We rent take-out robots and their tooling to injection moulders. Units come back knocked about and go out again the next day. We need a small air-driven gripper with two fingers for round moulded parts.

1. Volume is 1,500 a year, at no more than 60 euros each.
2. It takes round parts of 30 to 35 mm diameter without resetting. They stand upright and are approached from above; the fingers take in the top 20 mm.
3. It carries 0.15 kg while the robot accelerates at up to 10 m/s², and centres the part between the fingers to within 0.5 mm.
4. Part surfaces reach 100 °C and must not be marked.
5. The robot gives filtered air at 6 bar, 8 bar at most, through one 3/2 valve and one soft 6 x 4 mm tube. Pressure grips and venting releases.
6. It hangs from a 5 mm bracket with a plain hole of 10.2 to 10.5 mm. It can be set to any heading and over at least 2 mm of height. The tube arrives from above.
7. Limits through the whole stroke are 60 mm across the fingers, 18 mm front to back and 100 mm high with the hose connection. Mass is at most 40 g.
8. Our 4 mm round magnetic switches must fit and tell a gripped part from a missed one.
9. A 100 N knock at a fingertip, from any side, leaves no lasting damage.
10. It lasts three million cycles. Worn gripping surfaces are changed without taking the gripper apart.
11. The maker should be a general precision firm with machining, sheet metal, plastics and assembly, and outside suppliers for castings, rubber, springs, coating and standard parts.

# The design

**What the part and the hirer ask**

Holding 0.15 kg against gravity and 10 m/s² takes 0.15 × 19.8 = 3 N of friction. I assume a friction coefficient of 0.5, so the two pads must press with at least 3 N each. The harder load is the knock: 100 N near a fingertip, about 34 mm below any pivot I can fit, is 3,400 N mm. That load sizes the fingers, pins and stops.

**Swinging fingers or sliding ones**

Sliding jaws would keep the pads parallel for every diameter. Each jaw would need a guide that takes the 3,400 N mm knock; on a guide 8 mm long that is about 425 N at each end. Precise slides also cost more than a reamed hole on a stock dowel, and the 60 euro limit decides for pivots.

The price is lean. The pads stand nearly upright on a 35 mm part, but toe in by about 7° on a 30 mm part, so the lower ends touch first. The soft pads take up only part of that, so I rate the grip at their lower ends.

The pivots are 13.5 mm apart. Each finger swings 14°: the middles of the pads meet a 35 mm part after about 3.5° and a 30 mm part after about 10°.

**Two pistons in one cross bore**

A single piston on the vertical axis would need an 11.3 mm bore to give 60 N at 6 bar, or 30 N a finger. That makes the body deeper, and a wedge or links must turn the push sideways.

Two pistons pushed apart in one 8 mm cross bore act straight on the fingers, with 30 N each. Seal drag takes about 2.5 N and the return spring about 65 N mm (both estimates), so on a 9.4 mm lever the finger gets 27.5 × 9.4 − 65, or about 194 N mm. On a 30 mm part that is 194 / 24 = 8.1 N at the middle of the pad and 194 / 36 = 5.4 N at its lower end. Friction is then about 5.4 N against 3 N needed.

Each piston moves 2.3 mm. The finger's tail has a round nose that bears 0.35 to 0.6 mm above the piston's axis, which on closing works against the tipping caused by its own friction.

**Keeping the part in the middle**

With separate fingers, the freer piston would win and push the part aside. A 2.5 mm round tooth on one hub therefore runs in a 2.65 mm fork on the other. After anodising they have at most 0.15 mm of play. That shifts the part by about 0.2 mm at the pads' lower ends. Front to back, the lengthwise V in each pad centres it.

**Opening with no second air line**

One valve and one line mean a spring return. The bore's ends are taken by the finger tails, so one compression spring sits between the fingers, 6 mm below the pivots. It has 0.6 mm music wire, 21 active coils and a rate of 2.1 N/mm. Pockets 6 mm deep guide all but 7.5 mm of it, so that it does not buckle.

Open, it is 19.5 mm long and gives 6.3 N, which is 6.3 × 6 / 9.6 = 3.9 N at each piston. That beats the running drag, but only because the O-rings are soft, 50 Shore A, and squeezed 16%. Break-out after a long hold could reach 5 N at the tightest fit. The squeezed pads help there.

**Body, stem and air way**

The body is 6061-T6 aluminium; the same shape in steel would weigh about 34 g alone. It is sawn from flat bar, the stem is turned on it and the rest is milled. A casting tool would not repay itself at 1,500 a year, and the bore would still need machining.

The stem is M10 x 1 and carries the air down its middle, so the hose needs no room beside the bracket. Lock nuts 14 mm across flats stay inside the 18 mm depth; nuts of 17 mm would measure about 19.6 mm over their corners.

The switch groove reaches within 1 mm of the body's middle plane. A central 2 mm inlet would break into it, so the inlet sits 1 mm further back and leaves 0.95 mm of wall.

The bore is anodised and polished for the seals. Its mouths are widened to 8.4 mm so that the O-rings, 8.3 mm across on their pistons, pass the slot's edges before a cone squeezes them.

**Fingers that survive the hire desk**

The leg is 3.5 x 8 mm. Its weakest section is at the upper pad hole, where the knock gives 100 × 21.5 = 2,150 N mm and about 260 MPa. That leaves 6061-T6, with a yield of about 275 MPa, no margin. 7075-T6 yields near 500 MPa and is milled just as easily from plate.

Knocked outward when open, the tail presses on the end of the web under the bore with up to 3,400 / 3.7 = 920 N. The 2.5 mm dowel carries about 1,000 N in double shear, or 100 MPa. Knocked inward when closed, a shoulder on the hub meets the slot's roof with about 3,700 / 3.9 = 950 N. That roof is only 1.3 mm thick under the middle of the bore.

**Pads for hot, tender parts**

Polyurethane wears better but softens near the 100 °C of the parts, so the pads are silicone. Bonding would make a pad change a workshop job. Instead three moulded studs snap through each leg. Each stud has a tail that is pulled from outside and then cut off, with the finger in place. Transfer moulding forms pad, studs and tails at once, and the soft heads strip out of the mould.

**Bought parts, assembly and service**

Dowels, magnets, nuts, washer and the M5 hose barb are stock; the O-rings are a stock size in a softer compound. Common magnets stop at 80 °C and the parts reach 100 °C, so the magnets must be neodymium of grade SH, which stands 150 °C; the parts list doesn't name the grade yet. The tube leaves upward; the switch slides in from either side, is set against an engraved scale, and its cable leaves along the groove.

The pistons, with magnets and seals, go in from both sides. The left finger and its pin follow, then the spring, which stands out of the body's side where it can be seen. The right finger is set over it and pinned. Nuts, washer and barb come last. For new seals, the dowels are pressed out through their open seats.

**Check against the brief**

1. Price: not costed; quotes for 1,500 a year are needed before release. Pivots, machining from stock, and standard pins and fittings serve it.
2. Parts of 30 to 35 mm: met. The tightest place when open leaves about 0.8 mm a side around a 35 mm part. The arms leave at least 23 mm for the part's top 20 mm.
3. Payload: met by calculation, with 5.4 N against 3 N on a 30 mm part; friction on hot parts is to be tested, and so is the tilting of long parts, since a 30 mm part is held mainly by the pads' lower ends. Centring: to be tested; the link takes about 0.2 mm and leaves 0.3 mm for pads and pivots.
4. Heat and marking: silicone stands 100 °C, and so do magnets of grade SH; marking is to be tested.
5. Air: the supply and tube fit, and 8 bar puts only about 0.8 × 4 / 0.75 = 4 MPa on the thinnest wall. Release after a long hold isn't shown: on a 35 mm part the spring gives each piston (22.5 − 18.8) × 2.1 × 6.2 / 9.6 = 5 N, no more than the break-out. It needs a stronger spring or less squeeze on the seals, and then a test. Loss of air drops the part, which comes with pressure to grip. It falls hot, whether supply, valve or tube fails. That hazard stays open: the buyer must confirm that the robot's guard keeps people out from under the part's path, and a sheet to demand it is still to be written.
6. Mount: met. Any heading, and 18 − 1.5 − 0.7 − 8 − 5 = 2.8 mm of height against 2 mm.
7. Size: met, within 60 x 18 x 100 mm. 53.8 mm over the stud heads, 15.8 mm over the nuts, 83.8 mm high open and 87.5 mm closed, as the tips drop. Mass: met on an estimate of 32 g against 40 g.
8. Switch: it fits. A 30 mm part and an empty grip differ by only 0.7 mm of piston travel, so telling them apart is to be tested; the switch's hysteresis must be smaller.
9. Knock: to be tested. Legs and pins hold by calculation, but a dent in the thin roof under the bore would catch a seal, and the 2.5 mm cheeks beside the slot must take a knock from front or back. Their stresses, and the peak at the leg's hole, must be worked out first, and any section that yields thickened.
10. Life: to be tested. The spring sees about 600 MPa closed (8 × 12.7 × 3.1 / (π × 0.6³), times 1.3 for its curvature) and an estimated 740 MPa with its bend, still to be compared with the wire's fatigue limit. Pad change: met, with the fingers in place.
11. Maker: met. The firm machines and assembles; pads, springs, anodising and standard parts come from outside.

design.py (build123d, millimetres) builds the pieces and their assembly, and ends with product, the parts list, where each made piece names the folder of its shop programs. Its other words: bodies: what moves as one, the first standing still; joins: how the copies of a body hold; joints: a tree, each at 0 in the pose drawn; after: joints that move first; holds_by: the pair that keeps a setting, or hand, or load; stops: copies that meet at the end of a range; couples: gears, screws, belts and cables; followers: pushed along until they touch; springs: their two ends; order: each copy with the way it comes from, and how far; show: about six seconds of the product at work; stands: false if it is held, hung or bolted down; mounted: what a wall, door or bench holds; comes_out: pulls right out; part_of: the larger machine; carries: the load of its use; yearly: how many are made in a year; spec: the ratings, loads, sizes and flows of such a product; drives: what moves each axis; tools: tool points with their payload; tolerances: datums, sizes and fits that matter, by piece.

FILE: design.py
"""Single-acting angular air gripper for parts of 30 to 35 mm, with V pads of silicone.

Air runs down the stem to the middle of a cross bore and drives two pistons apart. Each pushes a finger's tail
outward, which swings its pad inward. A tooth and a fork keep the fingers in step, and a spring opens them.
"""

from math import cos, pi, radians, sin, sqrt, tan

from build123d import *


# Body; its origin is the middle of the top face
BODY_W, BODY_D, BODY_H = 20.5, 10, 29.5
BODY_CORNER, BODY_CHAMFER = 4, 0.4
CHAMFER_END = 4.2  # the top chamfers run out this far to each side of the stem
CHAMFER_TIP = 0.9  # depth of the cone in which they end
STEM_D, STEM_PITCH, STEM_L = 10, 1, 18  # M10 x 1 for a bracket hole of 10.2 to 10.5; the thread is drawn plain
STEM_CHAMFER, STEM_RUN_OUT = 0.7, 1.5
PORT_D, PORT_PITCH = 5, 0.8  # M5 air port
PORT_DEPTH, PORT_CHAMFER = 7, 0.3
WAY_D, WAY_DEPTH = 4.2, 19  # air way down the stem
INLET_D, INLET_Y = 2, 1  # set back to pass the switch groove
BORE_D, BORE_DROP = 8, 11.2  # reamed H7, anodised, then polished to Ra 0.4 for the seals
MOUTH_D, MOUTH_EDGE = 8.4, 0.15  # the seals pass the slot's edges loose
BORE_LEAD_ANGLE = 30  # and are squeezed by a cone behind them
GROOVE_D, GROOVE_MOUTH = 4.1, 3  # C-slot for a 4 mm round magnetic switch
GROOVE_Y, GROOVE_DROP = -3, 5.1
SLOT_W, SLOT_LEAD = 5, 0.3
ROOF_DROP = 16.5  # roof of the finger slot, the closed stop
WEB_HALF = 6.2  # the web under the bore ends here, and is the open stop
PIVOT_X, PIVOT_DROP = 6.75, 20.2
PIN_D, PIN_L = 2.5, 10
PIN_CHAMFER, PIN_SINK_D = 0.35, 2.8  # the chamfer finds the finger's hole and the far cheek
PIN_OVER = 0.005  # the middle of m6
PIN_SEAT_D = 2.49  # reamed P7 and plugged for anodising: bare metal, 0.008 to 0.024 tight on the dowel
COAT_UM = 25  # hard anodising; half grows outward, so every unmasked hole and gap closes by this much
TICK_PITCH, TICKS_A_SIDE, TICK_GROUP = 0.8, 12, 5
TICK_SHORT, TICK_LONG, TICK_DEPTH = 1.5, 2.2, 0.15

# Fingers; their origin is the pivot, and they are drawn open, with the leg toward +x
REACH, WIDTH_OPEN = 25.5, 53.5
SWING = 14  # open to closed
FINGER_W, HUB_W = 8, 4.8
PIVOT_HOLE_D, PIVOT_SINK_D = 2.53, 3.1  # reamed, and plugged for anodising
LEG_T, LEG_SPLAY, TIP_R = 3.5, 3, 0.4
ARM_UNDER, ARM_TOP, ARM_SLOPE = -9.6, -4, 9
ARM_ROOT_R, ELBOW_R = 3.2, 1
CUTTER_R = 0.8  # inside corners, the one between arm and leg too
FLARE_FROM, FLARE_TO, FLARE_R = 7, 14.7, 5  # the arm widens from hub to leg
HUB_BACK, KNEE_R = 3.3, 2  # outer face of the hub, and its bend into the tail
HEEL_X, HEEL_ANGLE, EDGE_R = 1, 60, 0.5
NOSE_X, NOSE_Z, NOSE_R = -0.15, 9.6, 1.2  # round end of the tail; it bears just above the piston's axis, against the tipping by its own friction
TAIL_RELIEF = 3  # its inner face leans this much more than its back
SHOULDER_END, TAIL_ROOT = 2.2, 2.6  # the hub falls from its stop shoulder to the root of the tail
BOSS_UNDER = -8.9  # boss that holds the spring
POCKET_D, POCKET_DEPTH = 4, 6  # the two pockets guide all but 7.5 of the spring, which keeps it from buckling
POCKET_Z = -6  # its middle, under the pivot; it is square to the leg, so that the spring bends less when closed
POCKET_LEAD, POCKET_LEAD_ANGLE = 0.35, 30
TOOTH_D, TOOTH_ROOT, TOOTH_ROOT_R = 2.5, 4.8, 0.3  # round tooth of the right finger
FORK_GAP, FORK_SEAT, FORK_TIP = 2.65, 6.5, 7.6  # fork of the left finger, with room for the coat on it and on the tooth
TOOTH_FIT, FORK_FIT = "js10", "JS10"  # as milled, before the coat
LINK_UNDER, LINK_LEAD = 2.7, 0.4  # underside of both, and the chamfer with which their tips enter the slot
STUD_COUNT, STUD_PITCH, STUD_FIRST = 3, 9, 4.5
STUD_SINK_D = 4.2
STUD_D, STUD_NECK, STUD_LEAD = 3, 2, 0.4  # the hole is countersunk where the stud's head enters

# Pad; its origin is on its back, at the tip end
PAD_L, PAD_T, PAD_LIFT = 24, 4.1, 0.3
PAD_VEE = 1.3  # lengthwise V
NOTCH_DEPTH, NOTCH_RIBS = 0.9, 3  # cross V at the tip, so many ribs to each side
RIB_COUNT, RIB_H, RIB_CREST, RIB_FOOT = 21, 0.3, 0.25, 0.85
STUD_HEAD_D, STUD_TOP_D, STUD_HEAD_H = 3.7, 2.7, 1.8
PULL_D, PULL_TIP_D, PULL_L = 2.4, 1.8, 8  # a moulded tail draws each head through the leg, and is then cut off flush

# Piston; its origin is the inner end
PISTON_D, PISTON_GAP = 7.95, 0.2  # open, the pistons stand just apart
PISTON_L = PIVOT_X + NOSE_X - NOSE_R - PISTON_GAP / 2
PISTON_BOSS_D, PISTON_BOSS_L = 5.6, 0.6  # keeps the inlet clear
PISTON_FACE_D, PISTON_CROWN, PISTON_CHAMFER = 5, 0.4, 0.2
SEAL_BORE, SEAL_CORD = 6, 1  # O-ring 6 x 1 of self-lubricating NBR, 50 Shore A: soft, so that the spring can push it home
GLAND_D, GLAND_W, GLAND_AT = 6.35, 1.3, 1.5  # 16% squeeze once stretched: about 2.5 N of drag, greased
GLAND_FIT = "js8"
MAGNET_D, MAGNET_H, MAGNET_CHAMFER = 4, 2, 0.15  # one north out, one south out
MAGNET_SEAT_D, MAGNET_SEAT_DEPTH = 4.1, 2.5

# Opening spring of music wire, stout enough not to buckle between the pockets; it pushes each piston home against its seal's drag.
# The magnets add about 1 N near home, and after a hold the squeezed pads help to break the seals loose.
SPRING_D, SPRING_WIRE, SPRING_COILS, SPRING_FREE = 3.7, 0.6, 21, 22.5
SPRING_L = 2 * (PIVOT_X + POCKET_DEPTH / 2) - SPRING_D * tan(radians(LEG_SPLAY))  # drawn straight between the leaning floors

# Hose barb, a stock M5 fitting for 6 x 4 tube; its origin is under the hexagon
BARB_AF, BARB_HEX_H, BARB_CORNER_D, BARB_CHAMFER = 7, 2.4, 7.9, 0.3
BARB_NECK_D, BARB_NECK_L = 4.2, 1.7
BARB_D, BARB_WAIST_D, BARB_TIP_D, BARB_CONE_L, BARB_LAND = 5.2, 3.8, 3.6, 3, 0.5
BARB_BORE, BARB_SHANK_L, BARB_LEAD = 2, 5, 0.5  # M5
BARB_TURN = 25
WASHER_D, WASHER_T = 8, 0.8
WASHER_SQUEEZE = 0.09  # the barb is tightened into the fibre

# Lock nuts
NUT_AF, NUT_H, NUT_CORNER_D = 14, 4, 15.8
NUT_FACE_D, NUT_BEVEL = 13, 35
NUT_LIFT, NUT_TURNS = 4.4, (12, 36)
NUT_UP, NUT_DOWN = STEM_L - NUT_LIFT - NUT_H, NUT_LIFT - STEM_RUN_OUT  # travel to the ends of the thread

# Places in the product
TOP_Z = REACH + BODY_H
BORE_Z, PIVOT_Z, STEM_TOP_Z = TOP_Z - BORE_DROP, TOP_Z - PIVOT_DROP, TOP_Z + STEM_L
SPRING_Z, BARB_Z = PIVOT_Z + POCKET_Z, STEM_TOP_Z + WASHER_T - WASHER_SQUEEZE
HEIGHT = BARB_Z + BARB_HEX_H + BARB_NECK_L + 2 * BARB_CONE_L
TIP_X = WIDTH_OPEN / 2 - PIVOT_X
LEG_FRAME = Location((TIP_X - LEG_T, 0, -PIVOT_Z), (0, -LEG_SPLAY, 0))  # inner face of the leg, z up from its tip
POCKET_FRAME = Location((0, 0, POCKET_Z), (0, -LEG_SPLAY, 0)) * Pos(-POCKET_DEPTH / 2, 0, 0)  # face of the boss, x into the pocket
STUDS = [STUD_FIRST + k * STUD_PITCH for k in range(STUD_COUNT)]
TICKS = [(k * TICK_PITCH, TICK_SHORT if k % TICK_GROUP else TICK_LONG) for k in range(-TICKS_A_SIDE, TICKS_A_SIDE + 1)]
TICK_TOP = -GROOVE_DROP - GROOVE_MOUTH / 2
STOP_R = PIVOT_DROP - ROOF_DROP  # from the pivot to the shoulder that meets the roof
TOOTH_AT = PIVOT_X / cos(radians(SWING / 2))  # the tooth is on the middle plane at both ends of the swing
STROKE = NOSE_Z * sin(radians(SWING)) + NOSE_X * (cos(radians(SWING)) - 1)

WORK_BAR, MOST_BAR = 6, 8
PISTON_N, PISTON_PEAK_N = (round(pi * BORE_D**2 / 4 * bar / 10) for bar in (WORK_BAR, MOST_BAR))
FINGER_NMM = 200
CLOSING_TIME = 0.03
PAYLOAD_KG, KNOCK_N = 0.15, 100
GRIP_35, GRIP_30 = 3.5, 10  # swing at which the middles of the pads meet rounds of 35 and 30

UP = (Align.CENTER, Align.CENTER, Align.MIN)
DOWN = (Align.CENTER, Align.CENTER, Align.MAX)


def body_outline():
    with BuildSketch() as outline:
        Rectangle(BODY_W, BODY_H, align=(Align.CENTER, Align.MAX))
        fillet(outline.vertices().group_by(Axis.Y)[0], BODY_CORNER)
    return outline.sketch


def tick(length):
    """One V line of the scale, from the groove downward."""
    with BuildPart() as line:
        with BuildSketch(Plane.XY.offset(TICK_DEPTH)):
            Polygon((0, TICK_DEPTH), (-TICK_DEPTH, 0), (TICK_DEPTH, 0), align=None)
        extrude(amount=-length - TICK_DEPTH)
        with BuildSketch(Plane.XY.offset(-length)):
            Polygon((0, TICK_DEPTH), (0, 0), (TICK_DEPTH, 0), align=None)
        revolve(axis=Axis((0, 0, -length), (0, 1, 0)), revolution_arc=180)
    return line.part


def make_body():
    cheeks = [Plane.XZ.offset(BODY_D / 2), Plane.XZ.offset(-BODY_D / 2).rotated((0, 0, 180))]
    web_ends = [Plane(origin=(way * WEB_HALF, 0, -BORE_DROP), z_dir=(way, 0, 0)) for way in (1, -1)]
    with BuildPart() as body:
        with BuildSketch(Plane.XZ):
            add(body_outline())
        extrude(amount=BODY_D / 2, both=True)
        chamfer(body.faces().filter_by(Axis.Y).edges(), BODY_CHAMFER)
        Box(2 * CHAMFER_END, BODY_D, BODY_CHAMFER, align=DOWN)
        with Locations(*cheeks), Locations((0, CHAMFER_TIP - BODY_CHAMFER)), GridLocations(2 * CHAMFER_END, 0, 2, 1):
            Cone(0, CHAMFER_TIP, CHAMFER_TIP, align=DOWN, mode=Mode.SUBTRACT)

        # Stem and air way
        Cylinder(STEM_D / 2, STEM_L, align=UP)
        chamfer(body.edges().sort_by(Axis.Z)[-1], STEM_CHAMFER)
        with Locations((0, 0, STEM_L)):
            CounterSinkHole(PORT_D / 2, PORT_D / 2 + PORT_CHAMFER, PORT_DEPTH, 90)
            Hole(WAY_D / 2, WAY_DEPTH)
        with Locations((0, INLET_Y, 0)):
            Cylinder(INLET_D / 2, BORE_DROP, align=DOWN, mode=Mode.SUBTRACT)

        # Cross bore and switch groove
        with BuildSketch(Plane.YZ):
            with Locations((0, -BORE_DROP)):
                Circle(BORE_D / 2)
            with Locations((GROOVE_Y, -GROOVE_DROP)):
                Circle(GROOVE_D / 2)
                Rectangle(BODY_D / 2, GROOVE_MOUTH, align=(Align.MAX, Align.CENTER))
        extrude(amount=BODY_W / 2, both=True, mode=Mode.SUBTRACT)
        with Locations(*web_ends):
            with Locations((0, 0, BODY_W / 2 - WEB_HALF)):
                CounterSinkHole(MOUTH_D / 2, MOUTH_D / 2 + MOUTH_EDGE, BODY_W / 2 - WEB_HALF, 90)
            Cone(BORE_D / 2, MOUTH_D / 2, (MOUTH_D - BORE_D) / 2 / tan(radians(BORE_LEAD_ANGLE)), align=DOWN, mode=Mode.SUBTRACT)

        # Slot for the hubs, open into the bore at each end for the tails
        with Locations((0, 0, -ROOF_DROP)):
            Box(BODY_W, SLOT_W, BODY_H - ROOF_DROP, align=DOWN, mode=Mode.SUBTRACT)
            with GridLocations(BODY_W / 2 + WEB_HALF, 0, 2, 1):
                Box(BODY_W / 2 - WEB_HALF, SLOT_W, ROOF_DROP - BORE_DROP, align=UP, mode=Mode.SUBTRACT)
        with BuildSketch(Plane.XY.offset(-BORE_DROP)):
            with PolarLocations(BODY_W / 2 - SLOT_LEAD / 2, 2):
                Trapezoid(SLOT_W + 2 * SLOT_LEAD, SLOT_LEAD, 45, rotation=90)
        extrude(amount=BORE_DROP - BODY_H, mode=Mode.SUBTRACT)

        # Pin seats and scale
        with Locations(*cheeks), Locations((0, -PIVOT_DROP)), GridLocations(2 * PIVOT_X, 0, 2, 1):
            CounterSinkHole(PIN_SEAT_D / 2, PIN_SINK_D / 2, BODY_D / 2, 90)
        for length in (TICK_SHORT, TICK_LONG):
            line = tick(length)
            with Locations([(x, -BODY_D / 2, TICK_TOP) for x, size in TICKS if size == length]):
                add(line, mode=Mode.SUBTRACT)
    return body.part


def link(along, across):
    """A point of tooth or fork: along the line that is level at half swing, inward from the pivot, and above it."""
    return Vector(-along, across).rotate(Axis.Z, SWING / 2)


def shoulder(along):
    """The point of the stop shoulder that lies so far along the link."""
    half = radians(SWING / 2)
    return link(along, (STOP_R - along * sin(half)) / cos(half))


def link_tip(forked):
    """How far along the link the fork or the tooth reaches."""
    return FORK_TIP if forked else TOOTH_AT + TOOTH_D / 2


def finger_outline(forked):
    """Tail, hub, arm and leg, with the fork or the tooth on the inner side of the hub."""
    splay, slope, lean = (tan(radians(a)) for a in (LEG_SPLAY, ARM_SLOPE, SWING))
    nose = Vector(NOSE_X, NOSE_Z)
    nose_back = nose + Vector(NOSE_R, 0).rotate(Axis.Z, SWING)
    nose_front = nose - Vector(NOSE_R, 0).rotate(Axis.Z, SWING + TAIL_RELIEF)
    elbow_x = (TIP_X - splay * (PIVOT_Z + ARM_TOP + slope * HUB_BACK)) / (1 - splay * slope)
    link_end = FORK_TIP if forked else TOOTH_ROOT
    neck_along = TOOTH_ROOT + CUTTER_R  # the tooth's neck is two cutter rounds that touch hub and head
    link_half = FORK_GAP / 2 if forked else sqrt((TOOTH_D / 2 + CUTTER_R) ** 2 - (TOOTH_AT - neck_along) ** 2)
    mouth, web = POCKET_FRAME.position, WEB_HALF - PIVOT_X
    boss = Axis((mouth.X, mouth.Z, 0), (-splay, 1, 0))
    back = [  # corner and radius, from the nose down the outside and up to the link
        ((HUB_BACK, nose_back.Y - (HUB_BACK - nose_back.X) / lean), KNEE_R),  # tail
        ((HUB_BACK, ARM_TOP), ARM_ROOT_R),  # arm
        ((elbow_x, ARM_TOP - slope * (elbow_x - HUB_BACK)), ELBOW_R),
        ((TIP_X, -PIVOT_Z), TIP_R),  # leg
        ((TIP_X - LEG_T, -PIVOT_Z), TIP_R),
        ((TIP_X - LEG_T - splay * (PIVOT_Z + ARM_UNDER), ARM_UNDER), CUTTER_R),
        ((HEEL_X, ARM_UNDER), EDGE_R),  # heel
        ((HEEL_X - (BOSS_UNDER - ARM_UNDER) / tan(radians(HEEL_ANGLE)), BOSS_UNDER), CUTTER_R),
        ((mouth.X + splay * (mouth.Z - BOSS_UNDER), BOSS_UNDER), EDGE_R),  # spring boss
        (boss.intersect(Axis(link(0, -LINK_UNDER), link(1, 0))), CUTTER_R),
        (link(link_end, -LINK_UNDER), EDGE_R if forked else TOOTH_ROOT_R),
    ]
    front = [  # from the link over the hub to the nose
        (shoulder(link_end), EDGE_R),  # stop shoulder
        (shoulder(SHOULDER_END), EDGE_R),
        ((web, TAIL_ROOT), CUTTER_R),  # root of the tail, which rests on the web when open
        ((web, nose_front.Y - (web - nose_front.X) / tan(radians(SWING + TAIL_RELIEF))), KNEE_R),
    ]
    if forked:
        back.append((link(FORK_TIP, -link_half), EDGE_R))
        front.insert(0, (link(FORK_TIP, link_half), EDGE_R))
    low, high = (link(FORK_SEAT if forked else TOOTH_ROOT, way * link_half) for way in (-1, 1))
    with BuildSketch() as outline:
        with BuildLine():
            FilletPolyline(nose_back, *(at for at, _ in back), low, radius=[r for _, r in back])
            if forked:
                ThreePointArc(low, link(FORK_SEAT - link_half, 0), high)
            else:
                centre = link(TOOTH_AT, 0)
                neck = [centre + (link(neck_along, way * link_half) - centre).normalized() * TOOTH_D / 2 for way in (-1, 1)]
                ThreePointArc(low, link(neck_along, CUTTER_R - link_half), neck[0])
                ThreePointArc(neck[0], link(link_tip(forked), 0), neck[1])
                ThreePointArc(neck[1], link(neck_along, link_half - CUTTER_R), high)
            FilletPolyline(high, *(at for at, _ in front), nose_front, radius=[r for _, r in front])
            ThreePointArc(nose_front, nose + (0, NOSE_R), nose_back)
        make_face()
    return outline.sketch


def finger(forked):
    outline = finger_outline(forked)
    with BuildPart() as piece:
        with BuildSketch(Plane.XZ):
            add(outline)
        extrude(amount=FINGER_W / 2, both=True)

        # Hub and tail are thinned to lie between the cheeks
        with BuildSketch() as waste:
            Polygon((-TIP_X, HUB_W / 2), (FLARE_FROM, HUB_W / 2), (FLARE_TO, FINGER_W / 2), (-TIP_X, FINGER_W / 2), align=None)
            fillet(waste.vertices().sort_by_distance((FLARE_FROM, HUB_W / 2))[0], FLARE_R)
            mirror(about=Plane.XZ)
        extrude(amount=PIVOT_Z, both=True, mode=Mode.SUBTRACT)

        # Lead-in on both sides of the link's tip
        with BuildSketch(Plane.XY.rotated((0, -SWING / 2, 0))):
            with Locations((-link_tip(forked), 0)), GridLocations(0, HUB_W, 1, 2):
                RegularPolygon(LINK_LEAD, 4)
        extrude(amount=STOP_R, both=True, mode=Mode.SUBTRACT)

        with Locations(Plane.XZ.offset(HUB_W / 2), Plane.XZ.reverse().offset(HUB_W / 2)):
            CounterSinkHole(PIVOT_HOLE_D / 2, PIVOT_SINK_D / 2, HUB_W / 2, 90)
        with Locations(POCKET_FRAME * Rot(0, -90, 0)):
            Hole(POCKET_D / 2, POCKET_DEPTH)
            Cone(POCKET_D / 2, POCKET_D / 2 + POCKET_LEAD * tan(radians(POCKET_LEAD_ANGLE)), POCKET_LEAD, align=DOWN, mode=Mode.SUBTRACT)
        with Locations([LEG_FRAME * Location((LEG_T, 0, z), (0, 90, 0)) for z in STUDS]):
            CounterBoreHole(STUD_D / 2, STUD_SINK_D / 2, LEG_T - STUD_NECK, LEG_T)
            with Locations((0, 0, -LEG_T)):
                Cone(STUD_D / 2 + STUD_LEAD, STUD_D / 2, STUD_LEAD, align=UP, mode=Mode.SUBTRACT)
    return piece.part


def make_right_finger():
    return finger(forked=False)


def make_left_finger():
    return finger(forked=True)


def pad_side(notch):
    """The ribbed side of the pad, with a cross V of that depth near the tip."""
    pitch = PAD_L / RIB_COUNT
    sunk = lambda z: notch * max(0, 1 - abs(z / (NOTCH_RIBS * pitch) - 1))
    points = [(0, 0), (RIB_H - PAD_T, 0)]
    for k in range(RIB_COUNT):
        mid = (k + 0.5) * pitch
        for step, low in ((-RIB_FOOT, RIB_H), (-RIB_CREST, 0), (RIB_CREST, 0), (RIB_FOOT, RIB_H)):
            points.append((low - PAD_T + sunk(mid + step / 2), mid + step / 2))
    return [*points, (RIB_H - PAD_T, PAD_L), (0, PAD_L)]


def make_pad():
    with BuildPart() as pad:
        with BuildSketch(Plane.XZ.offset(FINGER_W / 2)):
            Polygon(*pad_side(0)[::-1], align=None)
        flank = Vector(PAD_VEE, FINGER_W / 2, 0)
        extrude(amount=flank.length, dir=flank.normalized())
        split(bisect_by=Plane.YZ, keep=Keep.BOTTOM)
        with BuildSketch(Plane.XZ):
            Polygon(*pad_side(NOTCH_DEPTH)[::-1], align=None)
        extrude(amount=FINGER_W, both=True, mode=Mode.INTERSECT)
        mirror(about=Plane.XZ)
        with Locations([Location((0, 0, z - PAD_LIFT), (0, 90, 0)) for z in STUDS]):
            Cylinder(STUD_D / 2, STUD_NECK, align=UP)
            with Locations((0, 0, STUD_NECK)):
                Cone(STUD_HEAD_D / 2, STUD_TOP_D / 2, STUD_HEAD_H, align=UP)
    return pad.part


def make_piston():
    r, edge = PISTON_D / 2, PISTON_CHAMFER
    with BuildPart() as piston:
        with BuildSketch(Plane.XZ):
            Polygon((0, 0), (PISTON_BOSS_D / 2, 0), (PISTON_BOSS_D / 2, PISTON_BOSS_L), (r - edge, PISTON_BOSS_L), (r, PISTON_BOSS_L + edge),
                    (r, PISTON_L - PISTON_CROWN), (PISTON_FACE_D / 2, PISTON_L), (0, PISTON_L), align=None)
            with Locations((GLAND_D / 2, GLAND_AT)):
                Rectangle(r, GLAND_W, align=(Align.MIN, Align.MIN), mode=Mode.SUBTRACT)
        revolve(axis=Axis.Z)
        with Locations(Plane.XY.reverse()):
            CounterSinkHole(MAGNET_SEAT_D / 2, MAGNET_SEAT_D / 2 + edge, MAGNET_SEAT_DEPTH, 90)
    return piston.part


def make_hose_barb():
    r, first, second = BARB_CORNER_D / 2, BARB_HEX_H + BARB_NECK_L, BARB_HEX_H + BARB_NECK_L + BARB_CONE_L
    nipple = [(BARB_NECK_D / 2, BARB_HEX_H), (BARB_NECK_D / 2, first), (BARB_D / 2, first), (BARB_D / 2, first + BARB_LAND), (BARB_WAIST_D / 2, second),
              (BARB_D / 2, second), (BARB_D / 2, second + BARB_LAND), (BARB_TIP_D / 2, second + BARB_CONE_L)]
    with BuildPart() as barb:
        with BuildSketch(Plane.XZ):
            Polygon((BARB_BORE / 2, -BARB_SHANK_L), (PORT_D / 2 - BARB_LEAD, -BARB_SHANK_L), (PORT_D / 2, BARB_LEAD - BARB_SHANK_L), (PORT_D / 2, 0),
                    (r, 0), (r, BARB_HEX_H - BARB_CHAMFER), (r - BARB_CHAMFER, BARB_HEX_H), *nipple, (BARB_BORE / 2, nipple[-1][1]), align=None)
        revolve(axis=Axis.Z)
        with BuildSketch():
            RegularPolygon(BARB_AF / 2, 6, major_radius=False)
        extrude(amount=nipple[-1][1], both=True, mode=Mode.INTERSECT)
    return barb.part


def ring(outside, inside, height):
    with BuildPart() as piece:
        with BuildSketch():
            Circle(outside / 2)
            Circle(inside / 2, mode=Mode.SUBTRACT)
        extrude(amount=height)
    return piece.part


def slug(diameter, height, edge):
    with BuildPart() as piece:
        Cylinder(diameter / 2, height, align=UP)
        chamfer(piece.edges().filter_by(GeomType.CIRCLE), edge)
    return piece.part


def make_spring():
    return ring(SPRING_D, SPRING_D - 2 * SPRING_WIRE, SPRING_L)


def make_sealing_washer():
    return ring(WASHER_D, PORT_D, WASHER_T)


def make_pivot_pin():
    return slug(PIN_D + PIN_OVER, PIN_L, PIN_CHAMFER)


def make_magnet():
    return slug(MAGNET_D, MAGNET_H, MAGNET_CHAMFER)


def make_o_ring():
    with BuildPart() as seal:
        Torus((SEAL_BORE + SEAL_CORD) / 2, SEAL_CORD / 2)
    return seal.part


def make_lock_nut():
    drop = (NUT_CORNER_D - NUT_FACE_D) / 2 * tan(radians(NUT_BEVEL))
    with BuildPart() as nut:
        with BuildSketch():
            RegularPolygon(NUT_AF / 2, 6, major_radius=False)
        extrude(amount=NUT_H)
        with BuildSketch(Plane.XZ):
            Polygon((STEM_D / 2, 0), (NUT_FACE_D / 2, 0), (NUT_CORNER_D / 2, drop), (NUT_CORNER_D / 2, NUT_H - drop), (NUT_FACE_D / 2, NUT_H), (STEM_D / 2, NUT_H), align=None)
        revolve(axis=Axis.Z, mode=Mode.INTERSECT)
    return nut.part


if __name__ == "__main__":
    pad, piston, o_ring, magnet, pin, nut = make_pad(), make_piston(), make_o_ring(), make_magnet(), make_pivot_pin(), make_lock_nut()
    sides = [Location(), Rot(0, 0, 180)]  # right, left
    pivots = [side * Pos(PIVOT_X, 0, PIVOT_Z) for side in sides]
    bores = [side * Location((PISTON_GAP / 2, 0, BORE_Z), (0, 90, 0)) for side in sides]
    assembly = Compound(children=[
        Location((0, 0, TOP_Z)) * make_body(),  # Body-1
        pivots[0] * make_right_finger(),  # Right finger-1
        pivots[1] * make_left_finger(),  # Left finger-1
        *[pivot * LEG_FRAME * Pos(0, 0, PAD_LIFT) * pad for pivot in pivots],  # Pad
        *[pivot * Location((0, PIN_L / 2, 0), (90, 0, 0)) * pin for pivot in pivots],  # Pivot pin
        *[bore * piston for bore in bores],  # Piston
        *[bore * Pos(0, 0, GLAND_AT + GLAND_W / 2) * o_ring for bore in bores],  # O-ring
        *[bore * Pos(0, 0, MAGNET_SEAT_DEPTH - MAGNET_H) * magnet for bore in bores],  # Magnet
        Location((-SPRING_L / 2, 0, SPRING_Z), (0, 90, 0)) * make_spring(),  # Spring-1
        *[Location((0, 0, TOP_Z + NUT_LIFT + k * NUT_H), (0, 0, turn)) * nut for k, turn in enumerate(NUT_TURNS)],  # Lock nut
        Location((0, 0, STEM_TOP_Z - WASHER_SQUEEZE / 2)) * make_sealing_washer(),  # Sealing washer-1
        Location((0, 0, BARB_Z), (0, 0, BARB_TURN)) * make_hose_barb(),  # Hose barb-1
    ])

ANODISED = "#85827c anodised aluminium"
PAD_CENTRE = [WIDTH_OPEN / 2 - LEG_T - PAD_T - PAD_L / 2 * tan(radians(LEG_SPLAY)), 0, PAD_LIFT + PAD_L / 2]
TOOTH_AXIS, FORK_AXIS = link(TOOTH_AT, 0), link(FORK_SEAT, 0)

product = {
    "name": "Angular air gripper with V pads, 30 to 35 mm",
    "yearly": 1500,
    "pieces": {
        "Body": {"folder": "body", "material": "aluminium 6061-T6", "finish": ANODISED, "threads": [
            {"male": True, "d": STEM_D, "pitch": STEM_PITCH, "from": [0, 0, STEM_L], "to": [0, 0, STEM_RUN_OUT]},
            {"male": False, "d": PORT_D, "pitch": PORT_PITCH, "from": [0, 0, STEM_L], "to": [0, 0, STEM_L - PORT_DEPTH]}]},
        "Right finger": {"folder": "right_finger", "material": "aluminium 7075-T6", "finish": ANODISED},
        "Left finger": {"folder": "left_finger", "material": "aluminium 7075-T6", "finish": ANODISED},
        "Pad": {"folder": "pad", "material": "silicone", "finish": "#1560e0 rubber"},
        "Piston": {"folder": "piston", "material": "brass C360", "finish": "brass"},
        "Spring": {"folder": "spring", "material": "spring steel", "finish": "blackened steel"},
        "Hose barb": {"bought": "straight barb fitting M5 for 6 x 4 tube, nickel-plated brass", "material": "brass", "finish": "nickel", "grams": 2.2, "threads": [
            {"male": True, "d": PORT_D, "pitch": PORT_PITCH, "from": [0, 0, -BARB_SHANK_L], "to": [0, 0, 0]}]},
        "Pivot pin": {"bought": "hardened dowel pin ISO 8734, 2.5 m6 x 10", "material": "bearing steel 100Cr6", "finish": "steel", "grams": 0.38},
        "O-ring": {"bought": "ORING 6x1", "material": "rubber NBR, 50 Shore A"},
        "Magnet": {"bought": "MAGNET 4x2"},
        "Lock nut": {"bought": "thin lock nut M10x1, 14 across flats, 4 thick", "material": "steel", "finish": "nickel", "grams": 2.7, "threads": [
            {"male": False, "d": STEM_D, "pitch": STEM_PITCH, "from": [0, 0, 0], "to": [0, 0, NUT_H]}]},
        "Sealing washer": {"bought": "sealing washer M5, red fibre, 5 x 8 x 0.8", "material": "fibre", "finish": "#e0566a plastic", "grams": 0.03},
    },
    "bodies": {
        "body": ["Body-1"],
        "right piston": ["Piston-1", "O-ring-1", "Magnet-1"],
        "left piston": ["Piston-2", "O-ring-2", "Magnet-2"],
        "right finger": ["Right finger-1", "Pad-1"],
        "left finger": ["Left finger-1", "Pad-2"],
        "lower nut": ["Lock nut-1"],
        "upper nut": ["Lock nut-2"],
    },
    "joins": [
        ["Pivot pin-1", "Body-1", "press"], ["Pivot pin-2", "Body-1", "press"],
        ["Magnet-1", "Piston-1", "glue"], ["Magnet-2", "Piston-2", "glue"],
        ["Pad-1", "Right finger-1", "snap"], ["Pad-2", "Left finger-1", "snap"],
    ],
    "joints": [
        {"name": "right piston", "type": "slide", "on": "body", "moves": "right piston", "at": [0, 0, BORE_Z], "axis": [1, 0, 0], "range": [0, STROKE]},
        {"name": "right finger", "type": "hinge", "on": "body", "moves": "right finger", "at": [PIVOT_X, 0, PIVOT_Z], "axis": [0, 1, 0], "range": [0, SWING]},
        {"name": "left finger", "type": "hinge", "on": "body", "moves": "left finger", "at": [-PIVOT_X, 0, PIVOT_Z], "axis": [0, -1, 0], "range": [0, SWING]},
        {"name": "left piston", "type": "slide", "on": "body", "moves": "left piston", "at": [0, 0, BORE_Z], "axis": [-1, 0, 0], "range": [0, STROKE]},
        {"name": "upper nut", "type": "screw", "on": "body", "moves": "upper nut", "at": [0, 0, TOP_Z], "axis": [0, 0, 1], "pitch": STEM_PITCH,
         "range": [0, 360 * (NUT_UP / STEM_PITCH + 1)], "comes_out": True, "holds_by": ["Lock nut-2", "Lock nut-1"]},
        {"name": "lower nut", "type": "screw", "on": "body", "moves": "lower nut", "at": [0, 0, TOP_Z], "axis": [0, 0, 1], "pitch": STEM_PITCH,
         "range": [-360 * NUT_DOWN / STEM_PITCH, 360 * NUT_UP / STEM_PITCH], "after": {"upper nut": 360 * (NUT_UP / STEM_PITCH + 1)}, "holds_by": ["Lock nut-1", "Lock nut-2"]},
    ],
    # One round tooth in a fork, whose ratio is 1 within a tenth of a degree
    "couples": [{"follows": "left finger", "drive": "right finger", "ratio": 1, "between": ["Left finger-1", "Right finger-1"]}],
    "followers": [
        {"joint": "right finger", "between": ["Right finger-1", "Piston-1"], "toward": -1},
        {"joint": "left piston", "between": ["Piston-2", "Left finger-1"], "toward": 1},
    ],
    "stops": [  # open, the tails rest on the web; closed, the shoulders meet the roof; the tails trap the pistons
        {"joint": "right finger", "at": 0, "between": ["Right finger-1", "Body-1"]},
        {"joint": "left finger", "at": 0, "between": ["Left finger-1", "Body-1"]},
        {"joint": "right finger", "at": SWING, "between": ["Right finger-1", "Body-1"]},
        {"joint": "left finger", "at": SWING, "between": ["Left finger-1", "Body-1"]},
    ],
    "springs": [{"copy": "Spring-1", "from": ["left finger", [-SPRING_L / 2, 0, SPRING_Z]], "to": ["right finger", [SPRING_L / 2, 0, SPRING_Z]]}],
    # Supply: filtered air from the host's 3/2 valve, by 6 x 4 tube on the barb; one chamber feeds both pistons.
    # Sensor: the magnets work a three-wire switch, 6 to 24 V, that the user slides into the groove and wires to the host.
    # That switch comes loose and is not drawn. The gripper itself has no rail, board or cable, and the stop circuit is the host's.
    # The two drives share one valve, and run from end to end or onto the part: they can't be set singly
    "drives": [{"joint": joint, "by": ["Body-1", piston], "rated": PISTON_N, "peak": PISTON_PEAK_N, "speed": round(STROKE / CLOSING_TIME)}
               for joint, piston in (("right piston", "Piston-1"), ("left piston", "Piston-2"))],
    "tools": [{"on": "Pad-1", "at": PAD_CENTRE, "payload_kg": PAYLOAD_KG}],  # the part lies midway between both pads
    # Bore, seals, pins, spring, tooth and noses are greased, and the body lies in a nest. Each pad is drawn home by its tails.
    # The free spring stands in the left finger's pocket, guided by the cheeks, and reaches 2.5 mm out of the body's side. There one hand
    # steadies it while the other sets the right finger's pocket over it. The spring holds the left finger on its stop as the right
    # one slides in until its tail meets the web, and the first hand is free to press the pin.
    "order": [
        {"put": ["Body-1"]},
        {"group": "right piston", "steps": [{"put": ["Piston-1"]}, {"put": ["Magnet-1"], "from": [-1, 0, 0], "travel": 6}, {"put": ["O-ring-1"], "from": [1, 0, 0], "travel": 8}]},
        {"put": ["@right piston"], "from": [1, 0, 0], "travel": 15},
        {"group": "left piston", "steps": [{"put": ["Piston-2"]}, {"put": ["Magnet-2"], "from": [1, 0, 0], "travel": 6}, {"put": ["O-ring-2"], "from": [-1, 0, 0], "travel": 8}]},
        {"put": ["@left piston"], "from": [-1, 0, 0], "travel": 15},
        {"group": "left finger", "steps": [{"put": ["Left finger-1"]}, {"put": ["Pad-2"], "from": [cos(radians(LEG_SPLAY)), 0, -sin(radians(LEG_SPLAY))], "travel": 8}]},
        {"put": ["@left finger"], "from": [-1, 0, 0], "travel": 20},
        {"put": ["Pivot pin-2"], "from": [0, -1, 0], "travel": 15},
        {"put": ["Spring-1"], "from": [1, 0, 0], "travel": 20},
        {"group": "right finger", "steps": [{"put": ["Right finger-1"]}, {"put": ["Pad-1"], "from": [-cos(radians(LEG_SPLAY)), 0, -sin(radians(LEG_SPLAY))], "travel": 8}]},
        {"put": ["@right finger"], "from": [1, 0, 0], "travel": 20},
        {"put": ["Pivot pin-1"], "from": [0, -1, 0], "travel": 15},
        {"put": ["Lock nut-1"], "from": [0, 0, 1], "travel": 20},
        {"put": ["Lock nut-2"], "from": [0, 0, 1], "travel": 16},
        {"put": ["Sealing washer-1"], "from": [0, 0, 1], "travel": 6},
        {"put": ["Hose barb-1"], "from": [0, 0, 1], "travel": 10},
    ],
    "show": [
        {"move": {"right piston": STROKE * GRIP_35 / SWING}, "seconds": 0.8},
        {"move": {"right piston": STROKE * GRIP_30 / SWING}, "seconds": 1},
        {"move": {"right piston": STROKE}, "seconds": 1},
        {"move": {"right piston": 0}, "seconds": 3.2, "steady": True},
    ],
    "tolerances": {
        "Piston": {"features": [{"at": [0, 0, GLAND_AT + GLAND_W / 2], "d": GLAND_D, "size": GLAND_FIT, "ra": 0.8}]},
        "Right finger": {"features": [{"at": [TOOTH_AXIS.X, 0, TOOTH_AXIS.Y], "d": TOOTH_D, "size": TOOTH_FIT}]},
        "Left finger": {"features": [{"at": [FORK_AXIS.X, 0, FORK_AXIS.Y], "d": FORK_GAP, "size": FORK_FIT}]},
    },
    "carries": [{"on": ["Pad-1", "Pad-2"], "newtons": round(PAYLOAD_KG * 9.81, 1)}],
    "stands": False,
    "mounted": ["Body-1"],  # the bracket holds the stem by way of the two nuts
    "part_of": "take-out robot",
    "spec": {
        "size": [WIDTH_OPEN, None, HEIGHT],
        "grams": 32,
        "mates": [["Body-1", "M10x1"], ["Body-1", "M5"]],
        "loads": [{"in": "Body-1", "bar": MOST_BAR},
                  *({"on": copy, "newtons": KNOCK_N, "way": way, "at": [side * (WIDTH_OPEN - LEG_T) / 2, 0, 1]}
                    for copy, side in (("Right finger-1", 1), ("Left finger-1", -1)) for way in ([1, 0, 0], [-1, 0, 0], [0, 1, 0]))],
        # The way ends in the chamber between the pistons, and is vented back through the barb
        "flows": [{"of": "air", "bar": WORK_BAR, "in": [0, 0, HEIGHT - 1], "out": [0, INLET_Y, BORE_Z + (BORE_D + PISTON_BOSS_D) / 4], "bore": 1.5}],
        # Both pistons push and both fingers squeeze; the link makes them one motion, so the sums stand on the right side
        "work": [{"drive": "right piston", "by": "fluid", "out": "right finger", "travel": SWING, "newtons": 2 * FINGER_NMM, "rated": 2 * PISTON_N}],
    },
}
